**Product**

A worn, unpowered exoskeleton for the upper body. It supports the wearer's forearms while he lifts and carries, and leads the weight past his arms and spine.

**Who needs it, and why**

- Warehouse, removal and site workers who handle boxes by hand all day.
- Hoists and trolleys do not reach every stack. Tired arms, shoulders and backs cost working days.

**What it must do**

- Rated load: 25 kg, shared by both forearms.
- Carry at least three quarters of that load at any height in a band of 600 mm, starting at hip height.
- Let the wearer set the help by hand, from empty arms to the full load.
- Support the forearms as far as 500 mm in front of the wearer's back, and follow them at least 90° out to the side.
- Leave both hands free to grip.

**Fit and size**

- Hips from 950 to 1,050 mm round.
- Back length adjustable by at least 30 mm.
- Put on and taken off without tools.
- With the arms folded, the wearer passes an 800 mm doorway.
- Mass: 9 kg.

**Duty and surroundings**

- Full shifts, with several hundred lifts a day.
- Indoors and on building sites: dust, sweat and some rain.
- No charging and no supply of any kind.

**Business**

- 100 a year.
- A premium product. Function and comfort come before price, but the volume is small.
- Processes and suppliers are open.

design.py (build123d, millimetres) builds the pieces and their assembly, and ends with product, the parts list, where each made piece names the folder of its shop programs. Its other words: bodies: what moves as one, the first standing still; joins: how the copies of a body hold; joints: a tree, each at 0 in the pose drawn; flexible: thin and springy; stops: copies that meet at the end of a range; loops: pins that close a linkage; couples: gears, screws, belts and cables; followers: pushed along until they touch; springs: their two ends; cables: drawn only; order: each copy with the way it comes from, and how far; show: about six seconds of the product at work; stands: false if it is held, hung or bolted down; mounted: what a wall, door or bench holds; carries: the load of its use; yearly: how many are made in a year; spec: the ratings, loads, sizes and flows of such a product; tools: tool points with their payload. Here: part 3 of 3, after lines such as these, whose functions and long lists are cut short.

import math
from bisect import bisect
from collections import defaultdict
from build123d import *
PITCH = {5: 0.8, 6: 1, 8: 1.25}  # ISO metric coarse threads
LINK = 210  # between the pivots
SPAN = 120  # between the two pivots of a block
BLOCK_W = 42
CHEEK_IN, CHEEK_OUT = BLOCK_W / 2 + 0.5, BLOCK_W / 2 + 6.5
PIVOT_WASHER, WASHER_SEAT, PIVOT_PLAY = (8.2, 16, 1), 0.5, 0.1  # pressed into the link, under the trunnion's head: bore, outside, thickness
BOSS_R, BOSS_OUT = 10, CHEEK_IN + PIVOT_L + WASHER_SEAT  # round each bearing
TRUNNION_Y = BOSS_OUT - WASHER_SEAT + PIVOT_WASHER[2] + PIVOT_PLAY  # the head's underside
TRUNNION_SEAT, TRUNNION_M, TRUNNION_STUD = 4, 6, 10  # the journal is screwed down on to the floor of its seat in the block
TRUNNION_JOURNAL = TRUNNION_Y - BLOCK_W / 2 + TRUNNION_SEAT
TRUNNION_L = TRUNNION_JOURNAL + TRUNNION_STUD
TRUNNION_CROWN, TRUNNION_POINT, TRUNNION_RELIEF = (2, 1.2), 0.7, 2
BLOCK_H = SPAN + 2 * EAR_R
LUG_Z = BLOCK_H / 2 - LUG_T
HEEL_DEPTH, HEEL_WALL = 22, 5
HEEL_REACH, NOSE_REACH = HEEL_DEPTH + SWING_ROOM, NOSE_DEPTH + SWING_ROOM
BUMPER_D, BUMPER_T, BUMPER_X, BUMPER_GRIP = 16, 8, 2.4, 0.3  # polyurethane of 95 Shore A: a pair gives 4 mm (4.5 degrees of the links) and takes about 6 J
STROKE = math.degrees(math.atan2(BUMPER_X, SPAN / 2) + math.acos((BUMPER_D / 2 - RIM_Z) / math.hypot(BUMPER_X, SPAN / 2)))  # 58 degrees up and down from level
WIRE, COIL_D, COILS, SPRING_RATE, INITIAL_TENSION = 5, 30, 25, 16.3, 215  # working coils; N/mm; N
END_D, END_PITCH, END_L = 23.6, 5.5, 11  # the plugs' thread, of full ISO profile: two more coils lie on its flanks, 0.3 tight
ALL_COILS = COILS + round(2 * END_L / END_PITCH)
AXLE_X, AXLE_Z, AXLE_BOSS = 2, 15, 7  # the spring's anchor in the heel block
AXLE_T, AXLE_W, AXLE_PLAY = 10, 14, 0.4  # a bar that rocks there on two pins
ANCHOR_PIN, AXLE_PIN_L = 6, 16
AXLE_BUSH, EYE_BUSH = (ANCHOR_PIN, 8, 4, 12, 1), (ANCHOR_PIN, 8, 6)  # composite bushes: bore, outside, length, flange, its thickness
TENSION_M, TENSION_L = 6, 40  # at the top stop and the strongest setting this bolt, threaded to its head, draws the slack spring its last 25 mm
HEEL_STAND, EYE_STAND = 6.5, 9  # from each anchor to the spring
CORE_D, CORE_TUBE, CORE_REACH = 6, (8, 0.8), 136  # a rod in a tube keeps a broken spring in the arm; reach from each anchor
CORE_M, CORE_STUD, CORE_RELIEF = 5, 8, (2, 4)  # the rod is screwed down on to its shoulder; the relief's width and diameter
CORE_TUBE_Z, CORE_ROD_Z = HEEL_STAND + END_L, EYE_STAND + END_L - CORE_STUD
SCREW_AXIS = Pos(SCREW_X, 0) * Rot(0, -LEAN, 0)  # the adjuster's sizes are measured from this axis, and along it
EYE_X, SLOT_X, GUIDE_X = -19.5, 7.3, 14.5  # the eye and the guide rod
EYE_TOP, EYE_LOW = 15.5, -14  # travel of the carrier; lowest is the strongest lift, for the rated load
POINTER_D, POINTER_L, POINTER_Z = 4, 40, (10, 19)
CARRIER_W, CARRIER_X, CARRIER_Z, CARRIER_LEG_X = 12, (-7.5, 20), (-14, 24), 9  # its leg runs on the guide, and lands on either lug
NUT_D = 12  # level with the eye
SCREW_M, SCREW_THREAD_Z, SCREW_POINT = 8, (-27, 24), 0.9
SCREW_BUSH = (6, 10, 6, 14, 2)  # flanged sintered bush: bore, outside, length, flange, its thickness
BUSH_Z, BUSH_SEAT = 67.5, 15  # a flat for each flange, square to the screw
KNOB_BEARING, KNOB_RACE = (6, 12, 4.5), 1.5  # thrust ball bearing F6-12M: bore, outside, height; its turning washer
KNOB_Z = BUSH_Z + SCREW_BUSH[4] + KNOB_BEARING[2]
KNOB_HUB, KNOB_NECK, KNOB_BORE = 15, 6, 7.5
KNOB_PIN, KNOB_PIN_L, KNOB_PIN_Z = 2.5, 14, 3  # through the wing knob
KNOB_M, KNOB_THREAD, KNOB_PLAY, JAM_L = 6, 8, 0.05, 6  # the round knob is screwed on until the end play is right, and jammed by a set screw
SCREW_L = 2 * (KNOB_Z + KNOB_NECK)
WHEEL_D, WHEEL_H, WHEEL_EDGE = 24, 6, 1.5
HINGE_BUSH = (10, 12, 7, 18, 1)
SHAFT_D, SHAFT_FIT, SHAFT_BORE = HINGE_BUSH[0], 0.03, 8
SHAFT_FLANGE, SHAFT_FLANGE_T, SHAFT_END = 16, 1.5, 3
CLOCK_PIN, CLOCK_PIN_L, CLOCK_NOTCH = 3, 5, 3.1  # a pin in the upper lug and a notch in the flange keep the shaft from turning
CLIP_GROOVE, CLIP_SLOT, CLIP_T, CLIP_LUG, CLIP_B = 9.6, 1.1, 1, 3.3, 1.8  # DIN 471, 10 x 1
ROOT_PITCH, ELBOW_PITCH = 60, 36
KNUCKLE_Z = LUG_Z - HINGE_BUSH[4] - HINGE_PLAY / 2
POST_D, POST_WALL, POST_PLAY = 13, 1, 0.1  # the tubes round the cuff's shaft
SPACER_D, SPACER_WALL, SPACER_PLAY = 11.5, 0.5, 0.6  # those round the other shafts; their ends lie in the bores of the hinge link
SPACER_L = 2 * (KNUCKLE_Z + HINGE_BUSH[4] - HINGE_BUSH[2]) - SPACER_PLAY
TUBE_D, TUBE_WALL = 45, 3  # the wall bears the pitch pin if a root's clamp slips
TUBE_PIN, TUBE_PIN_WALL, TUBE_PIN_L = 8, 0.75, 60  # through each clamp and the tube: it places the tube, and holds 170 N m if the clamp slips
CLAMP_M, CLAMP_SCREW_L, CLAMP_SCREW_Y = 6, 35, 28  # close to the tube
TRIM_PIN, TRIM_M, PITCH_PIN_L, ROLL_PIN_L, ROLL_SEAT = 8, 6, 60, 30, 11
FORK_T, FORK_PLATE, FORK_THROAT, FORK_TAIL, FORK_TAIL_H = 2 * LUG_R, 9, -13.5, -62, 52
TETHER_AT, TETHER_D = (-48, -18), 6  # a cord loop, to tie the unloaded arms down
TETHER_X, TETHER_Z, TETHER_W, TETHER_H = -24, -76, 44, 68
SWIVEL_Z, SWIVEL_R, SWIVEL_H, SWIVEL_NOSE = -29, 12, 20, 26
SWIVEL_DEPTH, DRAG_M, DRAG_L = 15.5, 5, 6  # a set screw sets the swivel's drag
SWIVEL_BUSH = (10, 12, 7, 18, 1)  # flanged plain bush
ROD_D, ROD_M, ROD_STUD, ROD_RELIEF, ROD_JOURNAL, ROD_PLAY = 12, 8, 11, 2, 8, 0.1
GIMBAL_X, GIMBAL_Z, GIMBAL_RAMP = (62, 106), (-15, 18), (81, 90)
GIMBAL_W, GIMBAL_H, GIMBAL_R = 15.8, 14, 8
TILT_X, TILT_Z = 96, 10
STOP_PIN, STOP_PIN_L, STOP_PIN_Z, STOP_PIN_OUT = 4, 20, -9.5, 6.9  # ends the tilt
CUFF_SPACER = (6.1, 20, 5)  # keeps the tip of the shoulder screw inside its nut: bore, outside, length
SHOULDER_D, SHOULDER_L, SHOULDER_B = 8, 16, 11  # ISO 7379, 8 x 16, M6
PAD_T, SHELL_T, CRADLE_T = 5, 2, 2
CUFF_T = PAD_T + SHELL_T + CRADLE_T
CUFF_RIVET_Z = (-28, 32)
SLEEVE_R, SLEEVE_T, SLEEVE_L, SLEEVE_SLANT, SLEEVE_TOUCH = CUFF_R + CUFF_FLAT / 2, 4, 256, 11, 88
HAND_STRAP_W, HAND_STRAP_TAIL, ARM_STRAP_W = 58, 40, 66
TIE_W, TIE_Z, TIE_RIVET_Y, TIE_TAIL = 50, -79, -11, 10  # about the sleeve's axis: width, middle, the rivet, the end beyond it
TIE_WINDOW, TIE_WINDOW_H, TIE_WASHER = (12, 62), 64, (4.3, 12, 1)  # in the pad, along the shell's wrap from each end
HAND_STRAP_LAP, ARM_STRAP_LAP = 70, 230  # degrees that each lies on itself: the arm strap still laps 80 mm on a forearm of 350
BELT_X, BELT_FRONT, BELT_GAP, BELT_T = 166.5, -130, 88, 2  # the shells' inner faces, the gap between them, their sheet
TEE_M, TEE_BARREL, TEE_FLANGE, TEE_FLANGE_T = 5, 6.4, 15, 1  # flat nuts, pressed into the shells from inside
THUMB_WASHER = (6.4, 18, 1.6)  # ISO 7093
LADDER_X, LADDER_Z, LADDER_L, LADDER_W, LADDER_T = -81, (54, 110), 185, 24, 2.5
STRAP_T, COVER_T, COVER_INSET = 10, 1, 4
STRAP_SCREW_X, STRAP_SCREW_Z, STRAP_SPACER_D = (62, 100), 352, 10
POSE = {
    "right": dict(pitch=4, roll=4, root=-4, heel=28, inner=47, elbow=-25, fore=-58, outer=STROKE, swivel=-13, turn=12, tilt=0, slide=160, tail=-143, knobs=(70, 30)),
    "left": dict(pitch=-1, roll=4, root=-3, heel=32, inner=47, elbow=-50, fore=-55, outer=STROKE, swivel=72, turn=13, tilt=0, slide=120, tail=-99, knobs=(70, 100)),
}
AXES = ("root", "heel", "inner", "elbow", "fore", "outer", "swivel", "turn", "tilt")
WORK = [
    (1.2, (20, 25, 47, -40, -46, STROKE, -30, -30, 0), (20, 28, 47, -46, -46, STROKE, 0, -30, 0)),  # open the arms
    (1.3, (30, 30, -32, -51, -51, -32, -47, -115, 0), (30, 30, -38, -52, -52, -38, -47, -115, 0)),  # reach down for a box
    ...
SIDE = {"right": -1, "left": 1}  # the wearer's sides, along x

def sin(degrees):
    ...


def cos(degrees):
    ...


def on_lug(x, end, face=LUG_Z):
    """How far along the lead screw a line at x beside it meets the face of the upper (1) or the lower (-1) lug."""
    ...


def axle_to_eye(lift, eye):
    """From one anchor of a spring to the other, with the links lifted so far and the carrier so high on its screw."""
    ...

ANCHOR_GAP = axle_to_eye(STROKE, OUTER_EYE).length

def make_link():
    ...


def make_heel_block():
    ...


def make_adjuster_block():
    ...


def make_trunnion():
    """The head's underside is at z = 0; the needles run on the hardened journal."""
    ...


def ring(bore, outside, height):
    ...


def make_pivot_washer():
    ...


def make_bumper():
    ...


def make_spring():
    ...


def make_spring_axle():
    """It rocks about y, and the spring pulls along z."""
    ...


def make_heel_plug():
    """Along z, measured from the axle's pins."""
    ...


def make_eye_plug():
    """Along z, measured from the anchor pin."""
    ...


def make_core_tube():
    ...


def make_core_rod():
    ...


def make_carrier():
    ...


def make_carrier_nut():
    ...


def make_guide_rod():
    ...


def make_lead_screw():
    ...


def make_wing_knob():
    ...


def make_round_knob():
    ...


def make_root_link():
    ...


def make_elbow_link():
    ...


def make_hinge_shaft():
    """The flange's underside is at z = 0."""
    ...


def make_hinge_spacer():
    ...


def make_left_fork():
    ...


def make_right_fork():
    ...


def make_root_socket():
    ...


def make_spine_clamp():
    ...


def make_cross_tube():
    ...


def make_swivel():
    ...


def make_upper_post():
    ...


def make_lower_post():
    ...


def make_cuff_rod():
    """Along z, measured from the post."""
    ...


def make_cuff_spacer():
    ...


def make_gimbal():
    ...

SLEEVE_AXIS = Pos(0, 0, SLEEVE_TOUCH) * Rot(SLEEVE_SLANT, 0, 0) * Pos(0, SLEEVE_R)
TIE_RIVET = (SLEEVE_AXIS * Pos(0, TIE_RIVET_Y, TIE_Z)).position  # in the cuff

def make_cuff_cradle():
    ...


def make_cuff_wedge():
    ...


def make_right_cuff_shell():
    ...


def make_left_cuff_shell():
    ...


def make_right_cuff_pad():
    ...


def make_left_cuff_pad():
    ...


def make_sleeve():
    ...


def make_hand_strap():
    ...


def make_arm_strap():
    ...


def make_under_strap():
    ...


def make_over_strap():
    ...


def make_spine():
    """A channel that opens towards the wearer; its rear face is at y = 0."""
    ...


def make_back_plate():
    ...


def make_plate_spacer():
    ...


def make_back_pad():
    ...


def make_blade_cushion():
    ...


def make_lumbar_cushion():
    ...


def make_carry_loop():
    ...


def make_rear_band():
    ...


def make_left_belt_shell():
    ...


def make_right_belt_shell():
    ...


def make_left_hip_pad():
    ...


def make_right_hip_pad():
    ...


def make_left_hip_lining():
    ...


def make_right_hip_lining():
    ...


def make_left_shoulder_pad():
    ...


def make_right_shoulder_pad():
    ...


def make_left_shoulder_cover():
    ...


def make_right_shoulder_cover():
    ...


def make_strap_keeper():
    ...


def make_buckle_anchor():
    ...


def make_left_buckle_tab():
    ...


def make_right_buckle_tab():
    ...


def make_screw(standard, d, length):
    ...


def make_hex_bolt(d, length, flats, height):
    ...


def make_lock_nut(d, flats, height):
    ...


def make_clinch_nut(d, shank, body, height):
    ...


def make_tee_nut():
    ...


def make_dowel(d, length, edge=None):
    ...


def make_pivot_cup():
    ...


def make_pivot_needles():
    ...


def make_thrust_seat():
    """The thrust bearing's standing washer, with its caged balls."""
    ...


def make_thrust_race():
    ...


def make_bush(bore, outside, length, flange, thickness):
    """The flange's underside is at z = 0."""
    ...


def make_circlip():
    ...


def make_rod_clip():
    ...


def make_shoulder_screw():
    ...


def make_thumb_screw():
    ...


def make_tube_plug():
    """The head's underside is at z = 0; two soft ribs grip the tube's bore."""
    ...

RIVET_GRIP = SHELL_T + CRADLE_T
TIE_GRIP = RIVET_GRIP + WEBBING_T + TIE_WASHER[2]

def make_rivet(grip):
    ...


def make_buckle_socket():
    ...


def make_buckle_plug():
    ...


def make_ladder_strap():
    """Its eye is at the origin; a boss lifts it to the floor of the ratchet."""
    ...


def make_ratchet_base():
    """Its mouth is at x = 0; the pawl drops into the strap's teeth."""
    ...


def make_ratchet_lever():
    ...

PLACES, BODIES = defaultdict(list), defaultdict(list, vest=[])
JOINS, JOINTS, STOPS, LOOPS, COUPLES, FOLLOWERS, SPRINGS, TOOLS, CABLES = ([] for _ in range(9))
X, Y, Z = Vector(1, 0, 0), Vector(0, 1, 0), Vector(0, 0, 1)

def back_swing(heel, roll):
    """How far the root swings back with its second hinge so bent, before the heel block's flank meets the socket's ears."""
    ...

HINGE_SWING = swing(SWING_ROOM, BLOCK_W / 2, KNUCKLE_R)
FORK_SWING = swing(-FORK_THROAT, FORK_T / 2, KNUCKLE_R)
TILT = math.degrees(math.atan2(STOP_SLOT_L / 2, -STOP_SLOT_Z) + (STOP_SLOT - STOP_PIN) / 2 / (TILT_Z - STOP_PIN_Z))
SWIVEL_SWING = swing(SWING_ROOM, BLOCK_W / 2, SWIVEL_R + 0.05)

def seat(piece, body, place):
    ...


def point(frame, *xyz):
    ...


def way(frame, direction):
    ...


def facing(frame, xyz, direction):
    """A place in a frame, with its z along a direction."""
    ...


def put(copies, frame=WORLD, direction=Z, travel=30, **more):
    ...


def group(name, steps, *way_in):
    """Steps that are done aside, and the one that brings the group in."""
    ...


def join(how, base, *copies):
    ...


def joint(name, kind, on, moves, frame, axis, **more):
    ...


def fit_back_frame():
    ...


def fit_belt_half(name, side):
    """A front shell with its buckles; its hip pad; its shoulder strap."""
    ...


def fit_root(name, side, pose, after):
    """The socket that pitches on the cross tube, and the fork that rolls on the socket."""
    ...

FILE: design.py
def fit_tether(body, fork_at):
    """A cord through the fork's eye, which hangs in a loop."""
    (x, z), front, back = TETHER_AT, FORK_T / 2 - FORK_PLATE - TETHER_D, FORK_T / 2 + TETHER_D
    eye = ((x, (front + back) / 2, z), -Y)
    loop = [eye, ((x, front, z - 12), -Z), ((TETHER_X - TETHER_W / 2, 0, TETHER_Z), -Z), ((TETHER_X, back / 2, TETHER_Z - TETHER_H / 2), X)]
    loop += [((TETHER_X + TETHER_W / 2, back + 4, TETHER_Z), Z), ((x + 8, back + 4, z - 26), Z - X), eye]
    CABLES.append({"d": TETHER_D, "finish": "black fabric", "through": [[body, point(fork_at, *at), way(fork_at, heading.normalized())] for at, heading in loop]})


def fit_shaft(at, body, block, turn=0):
    """A hinge shaft through the two lugs of a block or fork, which lies towards -x once at is turned."""
    top = at * Pos(0, 0, BLOCK_H / 2) * Rot(0, 0, turn)
    shaft, pin = seat("Hinge shaft", body, top), seat("Clock pin", body, top * Pos(-SHAFT_FLANGE / 2, 0, SHAFT_FLANGE_T - CLOCK_PIN_L))
    clip = seat("Circlip", body, at * Pos(0, 0, -BLOCK_H / 2 - 0.15 - CLIP_T))
    join("press", block, pin)
    return shaft, [put(pin, at, Z, 10), put(shaft, at, Z, BLOCK_H + 10), put(clip, at, -Z, 10)]


def fit_hinge_link(piece, body, at, pitch):
    """A hinge link with its four bushes, which shut the two spacers in."""
    link = seat(piece, body, at)
    lower, upper = ([seat("Hinge bush", body, facing(at, (x, 0, end * KNUCKLE_Z), end * Z)) for x in (0, pitch)] for end in (-1, 1))
    spacers = [seat("Hinge spacer", body, at * Pos(x, 0, -(SPACER_L + SPACER_PLAY) / 2)) for x in (0, pitch)]
    join("press", link, *lower, *upper)
    return link, {"group": body, "steps": [put(link), put(lower, at, -Z, 10), put(spacers, at, Z, BLOCK_H), put(upper, at, Z, 10)]}


def fit_spring(name, axle_at, eye_at, heel_body, carrier_body):
    """The spring on its two plugs, which pulls from anchor to anchor. Both frames lie on their anchors, with z towards the other."""
    axle_body, eye_body = f"{name} spring axle", f"{name} spring eye"
    spring = seat("Spring", axle_body, axle_at * Pos(0, 0, HEEL_STAND))
    plug, tube = seat("Heel plug", axle_body, axle_at), seat("Core tube", axle_body, axle_at * Pos(0, 0, CORE_TUBE_Z))
    eye, rod = seat("Eye plug", eye_body, eye_at), seat("Core rod", eye_body, eye_at * Pos(0, 0, CORE_ROD_Z))
    bush = seat("Eye bush", eye_body, facing(eye_at, (0, -EYE_BUSH[2] / 2, 0), Y))
    join("glue", plug, tube)
    join("press", eye, bush)
    SPRINGS.append({"copy": spring, "from": [heel_body, point(axle_at)], "to": [carrier_body, point(eye_at)]})
    joint(axle_body, "hinge", heel_body, axle_body, axle_at, Y)
    joint(eye_body, "slide", axle_body, eye_body, axle_at * Pos(0, 0, ANCHOR_GAP / 2), Z)
    LOOPS.append({"between": [eye_body, carrier_body], "at": point(eye_at), "axis": way(eye_at, Y)})
    steps = [put(spring), *group(f"{name} heel plug", [put(plug), put(tube, axle_at, Z, 15)], axle_at, -Z, CORE_REACH)]
    steps += group(eye_body, [put(eye), put(bush, eye_at, Y, 15), put(rod, eye_at, Z, 15)], eye_at, -Z, CORE_REACH)
    return group(f"{name} spring", steps, axle_at, Z, 30)

def fit_segment(name, at, lift, knob, after):
    """A parallelogram on a heel block at that place."""
    heel_body, nose_body, carrier_body, screw_body = (f"{name} {part}" for part in ("heel", "adjuster", "carrier", "lead screw"))
    nose_at = at * Pos(LINK * cos(lift), 0, LINK * sin(lift))
    along = axle_to_eye(lift, 0).dot(Vector(way(SCREW_AXIS, Z)))
    eye = math.sqrt(ANCHOR_GAP**2 - axle_to_eye(lift, 0).length ** 2 + along**2) - along

    reach, lean_at, flank = axle_to_eye(lift, eye), nose_at * SCREW_AXIS, BLOCK_W / 2 - HEEL_WALL
    axle_at = at * Pos(-AXLE_X, 0, AXLE_Z) * Rot(0, math.degrees(math.atan2(reach.X, reach.Z)), 0)
    eye_at = axle_at * Pos(0, 0, ANCHOR_GAP) * Rot(0, 180, 0)

    heel, axle = seat("Heel block", heel_body, at * Rot(0, 0, 180)), seat("Spring axle", f"{name} spring axle", axle_at)
    steps, pins = [put(heel)], []
    for side in (-1, 1):
        bumper = seat("Bumper", heel_body, facing(at, (-BUMPER_X, side * flank, 0), side * Y))
        bush = seat("Axle bush", heel_body, facing(axle_at, (0, side * flank, 0), -side * Y))
        pin = seat("Axle pin", f"{name} spring axle", facing(axle_at, (0, side * BLOCK_W / 2, 0), -side * Y))
        join("press", heel, bumper, bush)
        join("press", axle, pin)
        steps += [put(bumper, at, side * Y, 10), put(bush, at, -side * Y, 10)]
        pins += [put(pin, at, side * Y, 20)]
    steps += [put(axle, at, X, 20), *pins]

    nose, carrier_at = seat("Adjuster block", nose_body, nose_at), lean_at * Pos(0, 0, eye)
    carrier, nut = seat("Carrier", carrier_body, carrier_at), seat("Carrier nut", carrier_body, carrier_at * Rot(90, 0, 0))
    pointers = [seat("Pointer", carrier_body, facing(carrier_at, (SLOT_X, -POINTER_L / 2, z), Y)) for z in POINTER_Z]
    anchor = seat("Anchor pin", carrier_body, facing(carrier_at, (EYE_X, -CARRIER_W / 2, 0), Y))
    guide = seat("Guide rod", nose_body, lean_at * Pos(GUIDE_X, 0, on_lug(GUIDE_X, 0) - BLOCK_H / 2))
    screw_at = lean_at * Rot(0, 0, knob)
    screw = seat("Lead screw", screw_body, screw_at)
    join("press", carrier, *pointers, anchor)
    join("press", nose, guide)
    adjuster = [put(nose), *group(carrier_body, [put(carrier), put(nut, at, Y, 20)], at, X, 90), put(guide, lean_at, Z, BLOCK_H + 5)]
    adjuster += [put(pointers, at, Y, 45), put(screw, lean_at, -Z, SCREW_L)]
    top, foot = screw_at * Pos(0, 0, KNOB_Z), screw_at * Rot(180, 0, 0) * Pos(0, 0, KNOB_Z)
    wing, pin = seat("Wing knob", screw_body, top), seat("Knob pin", screw_body, facing(top, (0, -KNOB_PIN_L / 2, KNOB_PIN_Z), Y))
    wheel, jam = seat("Round knob", screw_body, foot * Pos(0, 0, KNOB_PLAY)), seat("Set screw M6x6", screw_body, foot * Pos(0, 0, KNOB_NECK + JAM_L))
    join("press", pin, wing, screw)
    join("glue", wheel, screw)  # threadlocker
    knobs = []
    for end, fitted in ((top, [put(wing, top, Z, 15), put(pin, top, Y, 20)]), (foot, [put(wheel, foot, Z, 15), put(jam, foot, Z, 10)])):
        bush = seat("Screw bush", nose_body, end * Pos(0, 0, BUSH_Z - KNOB_Z))
        bearing = [seat("Thrust bearing seat", nose_body, end * Pos(0, 0, -KNOB_BEARING[2])), seat("Thrust bearing race", screw_body, end * Pos(0, 0, -KNOB_RACE))]
        join("press", nose, bush)
        adjuster += [put(bush, end, Z, 20)]
        knobs += [put(bearing, end, Z, 15), *fitted]

    # The spring goes in slack. Its bolt comes last, when the links are on.
    steps += fit_spring(name, axle_at, eye_at, heel_body, carrier_body)
    steps += group(nose_body, adjuster, axle_at, Z, 60) + [put(anchor, at, Y, 30)]
    tension = put(seat("Hex bolt M6x40", f"{name} spring axle", facing(axle_at, (0, 0, -AXLE_T / 2), -Z)), axle_at, -Z, TENSION_L + 5)

    links = {}
    for level, z in (("lower", -SPAN / 2), ("upper", SPAN / 2)):
        body, link_at = f"{name} {level} link", at * Pos(0, 0, z) * Rot(0, -lift, 0) * Pos(LINK / 2, 0) * Rot(0 if z > 0 else 180, 0, 0)
        links[level] = seat("Link", body, link_at)
        aside, trunnions = [put(links[level])], []
        for side in (-1, 1):
            pivots = [(block, facing(frame, (0, 0, z), side * Y)) for block, frame in ((heel_body, at), (nose_body, nose_at))]
            for block, place in pivots:
                cup, needles = (seat(f"Pivot bearing {part}", on, place * Pos(0, 0, CHEEK_IN)) for part, on in (("outer", body), ("inner", block)))
                washer = seat("Pivot washer", body, place * Pos(0, 0, BOSS_OUT - WASHER_SEAT))
                join("press", links[level], cup, washer)
                aside += [put([cup, needles], place, Z, 12), put(washer, place, Z, 5)]
            trunnions += [put([seat("Trunnion", block, place * Pos(0, 0, TRUNNION_Y)) for block, place in pivots], at, side * Y, 30)]
        steps += group(body, aside, link_at, Z, 60) + trunnions

    joint(name, "hinge", heel_body, f"{name} lower link", at * Pos(0, 0, -SPAN / 2), -Y, range=[-STROKE - lift, STROKE - lift], after=after)
    joint(f"{name} upper pivot", "hinge", heel_body, f"{name} upper link", at * Pos(0, 0, SPAN / 2), -Y)
    joint(f"{name} nose pivot", "hinge", f"{name} lower link", nose_body, nose_at * Pos(0, 0, -SPAN / 2), Y)
    LOOPS.append({"between": [f"{name} upper link", nose_body], "at": point(nose_at, 0, 0, SPAN / 2), "axis": way(at, Y)})
    STOPS.extend({"joint": name, "at": end - lift, "between": [links[level], bumper]} for level, end in (("lower", STROKE), ("upper", -STROKE)))
    travel = [EYE_LOW - eye, EYE_TOP - eye]
    joint(f"{name} knob", "hinge", nose_body, screw_body, screw_at, -Z, range=[360 * z / PITCH[SCREW_M] for z in travel])
    joint(carrier_body, "slide", nose_body, carrier_body, carrier_at * Pos(GUIDE_X, 0), Z, range=travel)
    STOPS.extend({"joint": carrier_body, "at": end, "between": [carrier, nose]} for end in travel)
    COUPLES.append({"follows": carrier_body, "drive": f"{name} knob", "ratio": PITCH[SCREW_M] / 360, "between": [nut, screw]})
    return nose_at * Pos(NOSE_REACH, 0), heel, nose, {"group": name, "steps": [*steps, *knobs, tension]}


def fit_cuff(name, side, post_at, nose, pose, after):
    """Swivel, rod and gimbal let the cuff follow the forearm about three axes."""
    Name, block, rod_body, gimbal_body, body = name.capitalize(), f"{name} outer adjuster", f"{name} rod", f"{name} gimbal", f"{name} cuff"
    rod_at = post_at * Pos(0, 0, SWIVEL_Z) * Rot(0, 0, side * pose["swivel"])
    swivel, rod = seat("Swivel", rod_body, rod_at), seat("Cuff rod", rod_body, rod_at * Rot(0, 90, 0))
    bushes = [seat("Swivel bush", rod_body, facing(rod_at, (0, 0, end * SWIVEL_H / 2), end * Z)) for end in (-1, 1)]
    join("press", swivel, *bushes)
    posts = [seat("Lower post", block, post_at * Pos(0, 0, -LUG_Z)), seat("Upper post", block, rod_at * Pos(0, 0, SWIVEL_H / 2 + SWIVEL_BUSH[4] + POST_PLAY / 2))]
    shaft, shaft_steps = fit_shaft(post_at, block, nose)
    drag = seat("Drag screw", rod_body, facing(rod_at, (0, -SHAFT_D / 2 - DRAG_L, 0), -Y))
    steps = [put(posts[0], post_at, X)]
    steps += group(rod_body, [put(swivel), put(bushes[0], rod_at, -Z, 10), put(bushes[1], rod_at, Z, 10), put(rod, rod_at, X, 15)], rod_at, X, 30)
    steps += [put(posts[1], post_at, X), *shaft_steps, put(drag, rod_at, -Y, 10)]

    gimbal_at = rod_at * Rot(side * pose["turn"], 0, 0)
    gimbal, pin = seat("Gimbal", gimbal_body, gimbal_at), seat("Stop pin", gimbal_body, facing(gimbal_at, (TILT_X, side * (STOP_PIN_L - GIMBAL_W / 2 - STOP_PIN_OUT), STOP_PIN_Z), -side * Y))
    join("press", gimbal, pin)
    steps += group(gimbal_body, [put(gimbal), put(pin, gimbal_at, -side * Y, 20)], rod_at, X, 50)
    steps += [put(seat("Rod clip", rod_body, rod_at * Rot(0, 90, 0) * Pos(0, 0, GIMBAL_X[1] + 0.125)), rod_at, Z, 12)]
    pivot = gimbal_at * Pos(TILT_X, 0, TILT_Z) * Rot(0, 0, 90 + 90 * side) * Rot(0, side * pose["tilt"], 0)  # its y points into the cuff
    at = pivot * Pos(0, SHOULDER_L / 2 + CUFF_SPACER[2] + CUFF_T)
    handed = at * Rot(0, 90 + 90 * side, 0)
    cradle, shell, pad = seat("Cuff cradle", body, at), seat(f"{Name} cuff shell", body, handed), seat(f"{Name} cuff pad", body, handed)
    nut = seat("Clinch nut M6", body, facing(at, (0, CRADLE_T - CUFF_T, 0), Y))
    rivets = [seat("Rivet", body, facing(at, (0, -CUFF_T, z), -Y)) for z in CUFF_RIVET_Z]
    wedge = seat("Cuff wedge", body, at)
    top = at * SLEEVE_AXIS * Pos(0, 0, pose["slide"] - SLEEVE_TOUCH)
    sleeve = seat("Sleeve", body, top * Pos(0, 0, -SLEEVE_L / 2) * Rot(0, 0, 90))
    hand_strap = seat("Hand strap", body, top * Pos(0, 0, -HAND_STRAP_W / 2) * Rot(0, 0, pose["tail"]) * Rot(90 - 90 * side, 0, 0))
    arm_strap = seat("Arm strap", body, top * Pos(0, 0, ARM_STRAP_W / 2 - SLEEVE_L) * Rot(0, 0, 90 + side * ARM_STRAP_LAP / 2) * Rot(90 - 90 * side, 0, 0))
    join("press", cradle, nut)
    join("sew", pad, shell)
    join("glue", wedge, pad, sleeve)  # the sleeve by hook-and-loop tape, so that it can be set along the forearm
    join("sew", sleeve, hand_strap, arm_strap)  # sewn at one end; the other lies on the strap's back with hook and loop
    sewn = [put(cradle), put(nut, at, Y, 10), put(shell, at, Y, 70), put(rivets, at, -Y, 15), put(pad, at, Y, 110), put(wedge, at, Y, 110)]
    for piece, wing in (("Under strap", -1), ("Over strap", 1)):  # the one lies on the other with hook and loop
        tie = seat(piece, body, at * SLEEVE_AXIS * Pos(0, 0, TIE_Z) * Rot(0, 90 + 90 * wing, 0))
        head = facing(at, (wing * (SLEEVE_R + CUFF_T), TIE_RIVET.Y, TIE_RIVET.Z), wing * X)
        washer, rivet = seat("Washer M4", body, head * Pos(0, 0, -TIE_GRIP)), seat("Strap rivet", body, head)
        sewn += [{"put": [tie], "in_place": "threaded"}, put(washer, head, -Z, 10), put(rivet, head, Z, 15)]
    sewn += [*group(f"{name} sleeve", [put(sleeve), put(hand_strap, top, Z, 70)], top, Z, SLEEVE_L + 20), put(arm_strap, top, -Z, 70)]
    steps += [put(seat("Cuff spacer", body, facing(pivot, (0, SHOULDER_L / 2, 0), Y)), at, Y, 10), *group(body, sewn, at, Y, 30)]
    steps += [put(seat("Shoulder screw", body, facing(pivot, (0, SHOULDER_L / 2, 0), -Y)), at, -Y, 35)]

    joint(f"{name} swivel", "hinge", block, rod_body, rod_at, side * Z, range=[-SWIVEL_SWING - pose["swivel"], SWIVEL_SWING - pose["swivel"]], holds_by=[drag, shaft], after=after)
    STOPS.extend({"joint": f"{name} swivel", "at": end, "between": [swivel, nose]} for end in JOINTS[-1]["range"])
    straight = {**after, f"{name} swivel": -pose["swivel"]}
    joint(f"{name} turn", "hinge", rod_body, gimbal_body, rod_at * Pos(sum(GIMBAL_X) / 2, 0), side * X, after=straight)
    joint(f"{name} tilt", "hinge", gimbal_body, body, pivot, Y, range=[-TILT - side * pose["tilt"], TILT - side * pose["tilt"]], after=straight)
    STOPS.extend({"joint": f"{name} tilt", "at": end, "between": [cradle, pin]} for end in JOINTS[-1]["range"])
    TOOLS.append({"on": shell, "at": point(at, 0, SLEEVE_R, 0), "payload_kg": 12.5})
    return steps


def fit_arm(name, side, other):
    pose, aside = POSE[name], {f"{other} root": 90}  # the other arm makes room
    fork_at, socket, fork, root_steps = fit_root(name, side, pose, aside)
    if side > 0:
        fit_tether(f"{name} fork", fork_at)

    def hinge(key, on, moves, at, stops, **first):
        """stops: for each end of the swing, its angle and the two copies that meet there."""
        ends = [end - pose[key] for end in stops]
        joint(f"{name} {key}", "hinge", f"{name} {on}", f"{name} {moves}", at, side * Z, range=ends, after={**aside, **{f"{name} {k}": v - pose[k] for k, v in first.items()}})
        STOPS.extend({"joint": f"{name} {key}", "at": end, "between": pair} for end, pair in zip(ends, stops.values()))

    root_at = fork_at * Rot(0, 0, side * pose["root"] - 90)
    root, root_group = fit_hinge_link("Root link", f"{name} root link", root_at, ROOT_PITCH)
    heel_at = root_at * Pos(ROOT_PITCH, 0) * Rot(0, 0, side * pose["heel"])
    elbow_at, heel, nose, inner_group = fit_segment(f"{name} inner", heel_at * Pos(HEEL_REACH, 0), pose["inner"], pose["knobs"][0], aside)
    knee_at = elbow_at * Rot(0, 0, side * pose["elbow"])
    elbow, elbow_group = fit_hinge_link("Elbow link", f"{name} elbow link", knee_at, ELBOW_PITCH)
    fore_at = knee_at * Pos(ELBOW_PITCH, 0) * Rot(0, 0, side * pose["fore"])
    post_at, fore, wrist, outer_group = fit_segment(f"{name} outer", fore_at * Pos(HEEL_REACH, 0), pose["outer"], pose["knobs"][1], aside)
    both = (-HINGE_SWING, HINGE_SWING)
    bent = POSE["right"]["heel"]
    hinge("root", "fork", "root link", root_at, {90 - FORK_SWING: [root, fork], back_swing(bent, pose["roll"]): [heel, socket]}, heel=bent)
    JOINTS[-1]["holds_by"] = "hand"  # the other hinges and the cuff's turn and tilt are led by the forearm too
    hinge("heel", "root link", "inner heel", heel_at, dict.fromkeys(both, [heel, root]), root=90)
    hinge("elbow", "inner adjuster", "elbow link", elbow_at, dict.fromkeys(both, [elbow, nose]), root=60, fore=0)
    hinge("fore", "elbow link", "outer heel", fore_at, dict.fromkeys(both, [fore, elbow]), root=60, elbow=0)

    steps = [inner_group, put(f"@{name} inner"), root_group, put(f"@{name} root link", heel_at, -X, 40), *fit_shaft(heel_at, f"{name} inner heel", heel, 180)[1]]
    steps += [elbow_group, put(f"@{name} elbow link", elbow_at, X, 40), *fit_shaft(elbow_at, f"{name} inner adjuster", nose)[1]]
    steps += [outer_group, put(f"@{name} outer", fore_at, X, 40), *fit_shaft(fore_at, f"{name} outer heel", fore, 180)[1]]
    steps += fit_cuff(name, side, post_at, wrist, pose, aside)
    return root_steps, group(f"{name} arm", steps, fork_at, side * X, 40) + fit_shaft(fork_at, f"{name} fork", fork, 90 - 90 * side)[1]


ORDER = fit_back_frame()
(right_belt, right_strap), (left_belt, left_strap) = (fit_belt_half(name, side) for name, side in SIDE.items())
(right_root, right_arm), (left_root, left_arm) = fit_arm("right", -1, "left"), fit_arm("left", 1, "right")
ORDER += right_belt + left_belt + right_strap + left_strap + right_root + left_root + right_arm + left_arm


def copies(name, piece):
    return [place * piece for place in PLACES[name]]


if __name__ == "__main__":
    assembly = Compound(children=[
        *copies("Link", make_link()),  # Link
        *copies("Heel block", make_heel_block()),  # Heel block
        *copies("Adjuster block", make_adjuster_block()),  # Adjuster block
        *copies("Trunnion", make_trunnion()),  # Trunnion
        *copies("Pivot washer", make_pivot_washer()),  # Pivot washer
        *copies("Bumper", make_bumper()),  # Bumper
        *copies("Spring axle", make_spring_axle()),  # Spring axle
        *copies("Heel plug", make_heel_plug()),  # Heel plug
        *copies("Eye plug", make_eye_plug()),  # Eye plug
        *copies("Core tube", make_core_tube()),  # Core tube
        *copies("Core rod", make_core_rod()),  # Core rod
        *copies("Carrier", make_carrier()),  # Carrier
        *copies("Carrier nut", make_carrier_nut()),  # Carrier nut
        *copies("Guide rod", make_guide_rod()),  # Guide rod
        *copies("Lead screw", make_lead_screw()),  # Lead screw
        *copies("Wing knob", make_wing_knob()),  # Wing knob
        *copies("Round knob", make_round_knob()),  # Round knob
        *copies("Root link", make_root_link()),  # Root link
        *copies("Elbow link", make_elbow_link()),  # Elbow link
        *copies("Hinge shaft", make_hinge_shaft()),  # Hinge shaft
        *copies("Hinge spacer", make_hinge_spacer()),  # Hinge spacer
        *copies("Left fork", make_left_fork()),  # Left fork
        *copies("Right fork", make_right_fork()),  # Right fork
        *copies("Root socket", make_root_socket()),  # Root socket
        *copies("Spine clamp", make_spine_clamp()),  # Spine clamp
        *copies("Cross tube", make_cross_tube()),  # Cross tube
        *copies("Swivel", make_swivel()),  # Swivel
        *copies("Upper post", make_upper_post()),  # Upper post
        *copies("Lower post", make_lower_post()),  # Lower post
        *copies("Cuff rod", make_cuff_rod()),  # Cuff rod
        *copies("Gimbal", make_gimbal()),  # Gimbal
        *copies("Cuff spacer", make_cuff_spacer()),  # Cuff spacer
        *copies("Cuff cradle", make_cuff_cradle()),  # Cuff cradle
        *copies("Right cuff shell", make_right_cuff_shell()),  # Right cuff shell
        *copies("Left cuff shell", make_left_cuff_shell()),  # Left cuff shell
        *copies("Right cuff pad", make_right_cuff_pad()),  # Right cuff pad
        *copies("Left cuff pad", make_left_cuff_pad()),  # Left cuff pad
        *copies("Cuff wedge", make_cuff_wedge()),  # Cuff wedge
        *copies("Sleeve", make_sleeve()),  # Sleeve
        *copies("Hand strap", make_hand_strap()),  # Hand strap
        *copies("Arm strap", make_arm_strap()),  # Arm strap
        *copies("Under strap", make_under_strap()),  # Under strap
        *copies("Over strap", make_over_strap()),  # Over strap
        *copies("Spine", make_spine()),  # Spine
        *copies("Back plate", make_back_plate()),  # Back plate
        *copies("Plate spacer", make_plate_spacer()),  # Plate spacer
        *copies("Back pad", make_back_pad()),  # Back pad
        *copies("Blade cushion", make_blade_cushion()),  # Blade cushion
        *copies("Lumbar cushion", make_lumbar_cushion()),  # Lumbar cushion
        *copies("Carry loop", make_carry_loop()),  # Carry loop
        *copies("Rear band", make_rear_band()),  # Rear band
        *copies("Left belt shell", make_left_belt_shell()),  # Left belt shell
        *copies("Right belt shell", make_right_belt_shell()),  # Right belt shell
        *copies("Left hip pad", make_left_hip_pad()),  # Left hip pad
        *copies("Right hip pad", make_right_hip_pad()),  # Right hip pad
        *copies("Left hip lining", make_left_hip_lining()),  # Left hip lining
        *copies("Right hip lining", make_right_hip_lining()),  # Right hip lining
        *copies("Left shoulder pad", make_left_shoulder_pad()),  # Left shoulder pad
        *copies("Right shoulder pad", make_right_shoulder_pad()),  # Right shoulder pad
        *copies("Left shoulder cover", make_left_shoulder_cover()),  # Left shoulder cover
        *copies("Right shoulder cover", make_right_shoulder_cover()),  # Right shoulder cover
        *copies("Strap keeper", make_strap_keeper()),  # Strap keeper
        *copies("Buckle anchor", make_buckle_anchor()),  # Buckle anchor
        *copies("Left buckle tab", make_left_buckle_tab()),  # Left buckle tab
        *copies("Right buckle tab", make_right_buckle_tab()),  # Right buckle tab
        *copies("Spring", make_spring()),  # Spring
        *copies("Pivot bearing inner", make_pivot_needles()),  # Pivot bearing inner
        *copies("Pivot bearing outer", make_pivot_cup()),  # Pivot bearing outer
        *copies("Thrust bearing seat", make_thrust_seat()),  # Thrust bearing seat
        *copies("Thrust bearing race", make_thrust_race()),  # Thrust bearing race
        *copies("Hinge bush", make_bush(*HINGE_BUSH)),  # Hinge bush
        *copies("Axle bush", make_bush(*AXLE_BUSH)),  # Axle bush
        *copies("Eye bush", ring(*EYE_BUSH)),  # Eye bush
        *copies("Screw bush", make_bush(*SCREW_BUSH)),  # Screw bush
        *copies("Swivel bush", make_bush(*SWIVEL_BUSH)),  # Swivel bush
        *copies("Circlip", make_circlip()),  # Circlip
        *copies("Rod clip", make_rod_clip()),  # Rod clip
        *copies("Pointer", make_dowel(POINTER_D, POINTER_L)),  # Pointer
        *copies("Anchor pin", make_dowel(ANCHOR_PIN, CARRIER_W)),  # Anchor pin
        *copies("Axle pin", make_dowel(ANCHOR_PIN, AXLE_PIN_L)),  # Axle pin
        *copies("Clock pin", ring(0.6 * CLOCK_PIN, CLOCK_PIN, CLOCK_PIN_L)),  # Clock pin
        *copies("Tube pin", ring(TUBE_PIN - 2 * TUBE_PIN_WALL, TUBE_PIN, TUBE_PIN_L)),  # Tube pin
        *copies("Stop pin", ring(0.6 * STOP_PIN, STOP_PIN, STOP_PIN_L)),  # Stop pin
        *copies("Pitch pin", make_dowel(TRIM_PIN, PITCH_PIN_L)),  # Pitch pin
        *copies("Roll pin", make_dowel(TRIM_PIN, ROLL_PIN_L)),  # Roll pin
        *copies("Knob pin", ring(KNOB_PIN - 1, KNOB_PIN, KNOB_PIN_L)),  # Knob pin
        *copies("Shoulder screw", make_shoulder_screw()),  # Shoulder screw
        *copies("Drag screw", make_screw("ISO4026", DRAG_M, DRAG_L)),  # Drag screw
        *copies("Thumb screw", make_thumb_screw()),  # Thumb screw
        *copies("Set screw M6x6", make_screw("ISO4026", KNOB_M, JAM_L)),  # Set screw M6x6
        *copies("Set screw M6x16", make_screw("ISO4026", 6, 16)),  # Set screw M6x16
        *copies("Cap screw M6x25", make_screw("ISO4762", 6, 25)),  # Cap screw M6x25
        *copies("Cap screw M6x35", make_screw("ISO4762", CLAMP_M, CLAMP_SCREW_L)),  # Cap screw M6x35
        *copies("Hex bolt M6x40", make_hex_bolt(TENSION_M, TENSION_L, 10, 4)),  # Hex bolt M6x40
        *copies("Button screw M5x6", make_screw("ISO7380", 5, 6)),  # Button screw M5x6
        *copies("Button screw M5x8", make_screw("ISO7380", 5, 8)),  # Button screw M5x8
        *copies("Button screw M5x12", make_screw("ISO7380", 5, 12)),  # Button screw M5x12
        *copies("Button screw M5x16", make_screw("ISO7380", 5, 16)),  # Button screw M5x16
        *copies("Button screw M5x40", make_screw("ISO7380", 5, 40)),  # Button screw M5x40
        *copies("Button screw M6x16", make_screw("ISO7380", 6, 16)),  # Button screw M6x16
        *copies("Button screw M8x16", make_screw("ISO7380", 8, 16)),  # Button screw M8x16
        *copies("Button screw M8x20", make_screw("ISO7380", 8, 20)),  # Button screw M8x20
        *copies("Lock nut M5", make_lock_nut(5, 8, 6)),  # Lock nut M5
        *copies("Lock nut M6", make_lock_nut(6, 10, 7)),  # Lock nut M6
        *copies("Clinch nut M5", make_clinch_nut(5, 6.4, 8.7, 2)),  # Clinch nut M5
        *copies("Clinch nut M6", make_clinch_nut(6, 8.7, 11, 4)),  # Clinch nut M6
        *copies("Tee nut M5", make_tee_nut()),  # Tee nut M5
        *copies("Washer M4", ring(*TIE_WASHER)),  # Washer M4
        *copies("Washer M5", ring(5.3, 15, 1)),  # Washer M5
        *copies("Washer M6", ring(*THUMB_WASHER)),  # Washer M6
        *copies("Rivet", make_rivet(RIVET_GRIP)),  # Rivet
        *copies("Strap rivet", make_rivet(TIE_GRIP)),  # Strap rivet
        *copies("Tube plug", make_tube_plug()),  # Tube plug
        *copies("Strap spacer", ring(5.3, STRAP_SPACER_D, STRAP_T)),  # Strap spacer
        *copies("Buckle socket", make_buckle_socket()),  # Buckle socket
        *copies("Buckle plug", make_buckle_plug()),  # Buckle plug
        *copies("Ladder strap", make_ladder_strap()),  # Ladder strap
        *copies("Ratchet base", make_ratchet_base()),  # Ratchet base
        *copies("Ratchet lever", make_ratchet_lever()),  # Ratchet lever
    ])

BLACK, DEEP_BLACK, GREY = "#2f3637 anodised aluminium", "#181b1c anodised aluminium", "#414b4d paint"
CLOTH, LINING = "#39434a fabric", "#14161d fabric"
AL, AL_HARD, AL_SHEET = "aluminium 6061-T6", "aluminium 7075-T6", "aluminium 5052-H32"


def made(name, material, finish, **more):
    return {name: {"folder": name.lower().replace(" ", "_"), "material": material, "finish": finish, **more}}


def thread(d, start, end, male=False, pitch=None):
    return {"male": male, "d": d, "pitch": pitch or PITCH[d], "from": list(start), "to": list(end)}


def end_thread(z):
    return thread(END_D, (0, 0, z), (0, 0, z + END_L), True, END_PITCH)


TRUNNION_THREADS = [thread(TRUNNION_M, (0, side * (BLOCK_W / 2 - TRUNNION_SEAT), z), (0, side * 5, z)) for side in (-1, 1) for z in (-SPAN / 2, SPAN / 2)]
STAINLESS = {"material": "stainless steel", "finish": "stainless steel"}
BLACKENED = {"finish": "blackened steel"}
COMPOSITE = {"material": "mild steel strip with sintered bronze and PTFE lining", "finish": "tin-plated steel"}
SPRING_STOCK = f"extension spring for screwed-in plugs, valve-spring wire EN 10270-2 VDSiCr {WIRE}, shot-peened while held open, outside {COIL_D}, {ALL_COILS} coils, initial tension {INITIAL_TENSION} N, {SPRING_RATE} N/mm"
SPRING_GRAMS = round(7.85e-3 * ALL_COILS * math.pi * (COIL_D - WIRE) * math.pi * WIRE**2 / 4)
NEEDLES, THRUST_BEARING = "caged needle bearing HK0808 in a drawn cup, 8 x 12 x 8, C0 2.75 kN", "miniature thrust ball bearing F6-12M, 6 x 12 x 4.5"

product = {
    "name": "Passive load-handling exoskeleton",
    "yearly": 100,
    "pieces": {
        **made("Link", AL_HARD, BLACK),
        **made("Heel block", AL_HARD, BLACK, threads=TRUNNION_THREADS),
        **made("Adjuster block", AL_HARD, BLACK, threads=TRUNNION_THREADS),
        **made("Trunnion", "case-hardening steel 16MnCr5", "nickel steel", threads=[thread(TRUNNION_M, (0, 0, -TRUNNION_JOURNAL - TRUNNION_RELIEF), (0, 0, -TRUNNION_L), True)]),
        **made("Pivot washer", "acetal (POM)", "black plastic"),
        **made("Bumper", "TPU", "black rubber"),
        **made("Spring axle", AL_HARD, BLACK),
        **made("Heel plug", AL_HARD, BLACK, threads=[end_thread(HEEL_STAND)]),
        **made("Eye plug", AL_HARD, BLACK, threads=[end_thread(EYE_STAND), thread(CORE_M, (0, 0, EYE_STAND + END_L), (0, 0, CORE_ROD_Z - PITCH[CORE_M]))]),
        **made("Core tube", AL, "aluminium"),
        **made("Core rod", "acetal (POM)", "black plastic", threads=[thread(CORE_M, (0, 0, 0), (0, 0, CORE_STUD - CORE_RELIEF[0]), True)]),
        **made("Carrier", AL_HARD, BLACK),
        **made("Carrier nut", "phosphor bronze", "bronze", threads=[thread(SCREW_M, (0, -NUT_D / 2, 0), (0, NUT_D / 2, 0))]),
        **made("Guide rod", "hardened shaft steel", "steel"),
        **made("Lead screw", "stainless steel 303", "stainless steel", threads=[thread(SCREW_M, *((0, 0, z) for z in SCREW_THREAD_Z), True), thread(KNOB_M, (0, 0, -SCREW_L / 2), (0, 0, KNOB_THREAD - SCREW_L / 2), True)]),
        **made("Wing knob", AL, BLACK),
        **made("Round knob", AL, BLACK, threads=[thread(KNOB_M, (0, 0, 0), (0, 0, KNOB_NECK + WHEEL_H))]),
        **made("Root link", AL_HARD, BLACK),
        **made("Elbow link", AL, BLACK),
        **made("Hinge shaft", "stainless steel 420", "stainless steel"),
        **made("Hinge spacer", AL, DEEP_BLACK),
        **made("Left fork", AL_HARD, BLACK),
        **made("Right fork", AL_HARD, BLACK),
        **made("Root socket", AL, BLACK),
        **made("Spine clamp", AL, BLACK),
        **made("Cross tube", AL, DEEP_BLACK),
        **made("Swivel", AL, BLACK, threads=[thread(ROD_M, (SWIVEL_NOSE, 0, 0), (SWIVEL_NOSE - ROD_STUD - 2, 0, 0))]),
        **made("Upper post", AL, DEEP_BLACK),
        **made("Lower post", AL, DEEP_BLACK),
        **made("Cuff rod", AL_HARD, DEEP_BLACK, threads=[thread(ROD_M, (0, 0, SWIVEL_NOSE - ROD_STUD), (0, 0, SWIVEL_NOSE - ROD_RELIEF), True)]),
        **made("Gimbal", "acetal (POM)", "black plastic"),
        **made("Cuff spacer", AL_HARD, DEEP_BLACK),
        **made("Cuff cradle", AL_SHEET, GREY),
        **made("Right cuff shell", "leather", "#465153 leather"),
        **made("Left cuff shell", "leather", "#465153 leather"),
        **made("Right cuff pad", "foam", "#252b2e fabric"),
        **made("Left cuff pad", "foam", "#252b2e fabric"),
        **made("Cuff wedge", "foam", LINING),
        **made("Sleeve", "foam", LINING),
        **made("Hand strap", "fabric", "#2b303b fabric"),
        **made("Arm strap", "fabric", "#2b303b fabric"),
        **made("Under strap", "fabric", LINING),
        **made("Over strap", "fabric", LINING),
        **made("Spine", AL, BLACK),
        **made("Back plate", AL, "black paint"),
        **made("Plate spacer", AL, DEEP_BLACK),
        **made("Back pad", "foam", "black fabric"),
        **made("Blade cushion", "foam", LINING),
        **made("Lumbar cushion", "foam", LINING),
        **made("Carry loop", "fabric", "black fabric"),
        **made("Rear band", AL_SHEET, GREY),
        **made("Left belt shell", "PP", "#414b4d plastic"),
        **made("Right belt shell", "PP", "#414b4d plastic"),
        **made("Left hip pad", "foam", "#1f2427 fabric"),
        **made("Right hip pad", "foam", "#1f2427 fabric"),
        **made("Left hip lining", "fabric", LINING),
        **made("Right hip lining", "fabric", LINING),
        **made("Left shoulder pad", "foam", "#252b2e fabric"),
        **made("Right shoulder pad", "foam", "#252b2e fabric"),
        **made("Left shoulder cover", "fabric", CLOTH),
        **made("Right shoulder cover", "fabric", CLOTH),
        **made("Strap keeper", "fabric", "#252b2e fabric"),
        **made("Buckle anchor", "fabric", "#252b2e fabric"),
        **made("Left buckle tab", "fabric", CLOTH),
        **made("Right buckle tab", "fabric", CLOTH),
        "Spring": {"bought": SPRING_STOCK, "material": "spring steel", **BLACKENED, "grams": SPRING_GRAMS},
        "Pivot bearing inner": {"bought": NEEDLES, "material": "bearing steel 100Cr6 needles in a steel cage", "finish": "bright steel", "grams": 1.22},
        "Pivot bearing outer": {"bought": NEEDLES, "material": "case-hardened sheet steel", "finish": "bright steel", "grams": 1.49},
        "Thrust bearing seat": {"bought": THRUST_BEARING, "material": "bearing steel 100Cr6", "finish": "bright steel"},
        "Thrust bearing race": {"bought": THRUST_BEARING, "material": "bearing steel 100Cr6", "finish": "bright steel"},
        "Hinge bush": {"bought": "flanged composite bush 10 x 12 x 7, flange 18", **COMPOSITE},
        "Axle bush": {"bought": "flanged composite bush 6 x 8 x 4, flange 12", **COMPOSITE},
        "Eye bush": {"bought": "wrapped composite bush 6 x 8 x 6", **COMPOSITE},
        "Screw bush": {"bought": "flanged sintered bush 6 x 10 x 6, flange 14 x 2", "material": "sintered bronze", "finish": "bronze"},
        "Swivel bush": {"bought": "flanged plain bush 10 x 12 x 7, flange 18, plastic", "material": "filled pa6 with solid lubricant", "finish": "dark grey plastic"},
        "Circlip": {"bought": "shaft circlip DIN 471 10 x 1, groove 9.6 x 1.1", "material": "spring steel", "flexible": True, **BLACKENED},
        "Rod clip": {"bought": "DIN6799 6", **BLACKENED},
        "Pointer": {"bought": f"ISO2338 {POINTER_D}x{POINTER_L}"},
        "Anchor pin": {"bought": f"ISO2338 {ANCHOR_PIN}x{CARRIER_W}"},
        "Axle pin": {"bought": f"ISO2338 {ANCHOR_PIN}x{AXLE_PIN_L}"},
        "Clock pin": {"bought": f"slotted spring pin ISO 8752 {CLOCK_PIN} x {CLOCK_PIN_L}, heavy duty", "material": "spring steel", **BLACKENED},
        "Tube pin": {"bought": f"slotted spring pin ISO 13337 {TUBE_PIN} x {TUBE_PIN_L}, light duty", "material": "spring steel", **BLACKENED},
        "Stop pin": {"bought": f"slotted spring pin ISO 8752 {STOP_PIN} x {STOP_PIN_L}, heavy duty", "material": "spring steel", **BLACKENED},
        "Pitch pin": {"bought": f"hardened dowel pin {TRIM_PIN} m6 x {PITCH_PIN_L}, steel, ISO 8734", "material": "hardened steel, 60 HRC", "finish": "ground steel"},

        "Roll pin": {"bought": f"hardened dowel pin {TRIM_PIN} m6 x {ROLL_PIN_L}, steel, ISO 8734", "material": "hardened steel, 60 HRC", **BLACKENED},
        "Knob pin": {"bought": f"spring pin ISO 8752 {KNOB_PIN} x {KNOB_PIN_L}", "material": "spring steel", **BLACKENED},
        "Shoulder screw": {"bought": "shoulder screw 8 x 16, M6, ISO 7379, 12.9, zinc flake", "material": "alloy steel 12.9", "finish": "zinc flake steel", "threads": [thread(6, (0, 0, -2.6), (0, 0, -SHOULDER_B), True)]},
        "Drag screw": {"bought": "nylon-tipped set screw M5 x 6", "material": "steel", **BLACKENED, "threads": [thread(5, (0, 0, 0), (0, 0, -5), True)]},
        "Thumb screw": {"bought": "knurled thumb screw M6 x 12, with collar, head 24 x 15, plastic head", "material": "steel", "grams": 7, "finish": "#414b4d plastic", "threads": [thread(6, (0, 0, 0), (0, 0, -12), True)]},
        "Set screw M6x6": {"bought": "ISO4026 M6x6", **BLACKENED},
        "Set screw M6x16": {"bought": "ISO4026 M6x16", **BLACKENED},
        "Cap screw M6x25": {"bought": "ISO4762 M6x25", **BLACKENED},
        "Cap screw M6x35": {"bought": "ISO4762 M6x35", **BLACKENED},
        "Hex bolt M6x40": {"bought": "ISO4017 M6x40", **BLACKENED},
        **{f"Button screw {size}": {"bought": f"ISO7380 {size}"} for size in ("M5x6", "M5x16", "M5x40", "M6x16", "M8x16")},
        **{f"Button screw {size}": {"bought": f"ISO7380 {size}", **STAINLESS} for size in ("M5x8", "M5x12", "M8x20")},
        "Lock nut M5": {"bought": "ISO7040 M5"},
        "Lock nut M6": {"bought": "ISO7040 M6"},
        "Clinch nut M5": {"bought": "CLINCH M5"},
        "Clinch nut M6": {"bought": "CLINCH M6"},
        "Tee nut M5": {"bought": "short tee nut M5 for plastic shells, ribbed barrel 6.4 x 2, flange 15 x 1", **STAINLESS, "threads": [thread(TEE_M, (0, 0, -BELT_T), (0, 0, TEE_FLANGE_T))]},
        "Washer M4": {"bought": "large or penny washer ISO7093 M4, 12 x 1, zinc steel", "material": "zinc steel"},
        "Washer M5": {"bought": "large or penny washer ISO7093 M5, 15 x 1, zinc steel", "material": "zinc steel"},
        "Washer M6": {"bought": "large or penny washer ISO7093 M6, 18 x 1.6, zinc steel", "material": "zinc steel", **BLACKENED},
        "Rivet": {"bought": f"RIVET 4x{RIVET_GRIP}", "finish": GREY},
        "Strap rivet": {"bought": f"RIVET 4x{TIE_GRIP}", "finish": GREY},
        "Tube plug": {"bought": f"ribbed plug for round tube {TUBE_D} x {TUBE_WALL}", "material": "TPE", "finish": "black plastic"},
        "Strap spacer": {"bought": "aluminium round spacer M5 x 10, plain, outside 10", "material": "aluminium"},
        "Buckle socket": {"bought": "side-release buckle 30 mm, acetal, black", "material": "pom", "finish": "#343c3e plastic"},
        "Buckle plug": {"bought": "side-release buckle 30 mm, acetal, black", "material": "pom", "finish": "#343c3e plastic"},
        "Ladder strap": {"bought": f"toothed ladder strap {LADDER_W} x {LADDER_L} for a ratchet buckle", "material": "PA6", "finish": "#4b5a62 plastic"},
        "Ratchet base": {"bought": "ratchet buckle for 24 mm ladder straps", "material": "PA6-GF30", "finish": "black plastic"},
        "Ratchet lever": {"bought": "ratchet buckle for 24 mm ladder straps", "material": "PA6-GF30", "finish": "#4b5a62 plastic"},
    },
    "bodies": BODIES,
    "joins": JOINS,  # trunnions, tension bolts, cuff rods, shoulder screws and frame screws also have medium threadlocker
    "joints": JOINTS,
    "stops": STOPS,
    "loops": LOOPS,
    "couples": COUPLES,
    "followers": FOLLOWERS,
    "springs": SPRINGS,
    # Springs give all the lift: there is no supply, motor, sensor or board, and the only cable is the tether.
    "cables": CABLES,
    "tools": TOOLS,
    "order": ORDER,
    "show": [{"move": {f"{name} {axis}": to - POSE[name][axis] for name, arm in zip(SIDE, arms) for axis, to in zip(AXES, arm)}, "seconds": seconds} for seconds, *arms in WORK],
    "stands": False,
    "mounted": ["Spine-1"],  # it is worn, not bolted down: the hips carry the spine, and the back steadies it
    "carries": [{"on": ["Cuff cradle-1", "Cuff cradle-2"], "newtons": 245}],  # a box of 25 kg
    "spec": {"grams": 9000},
}
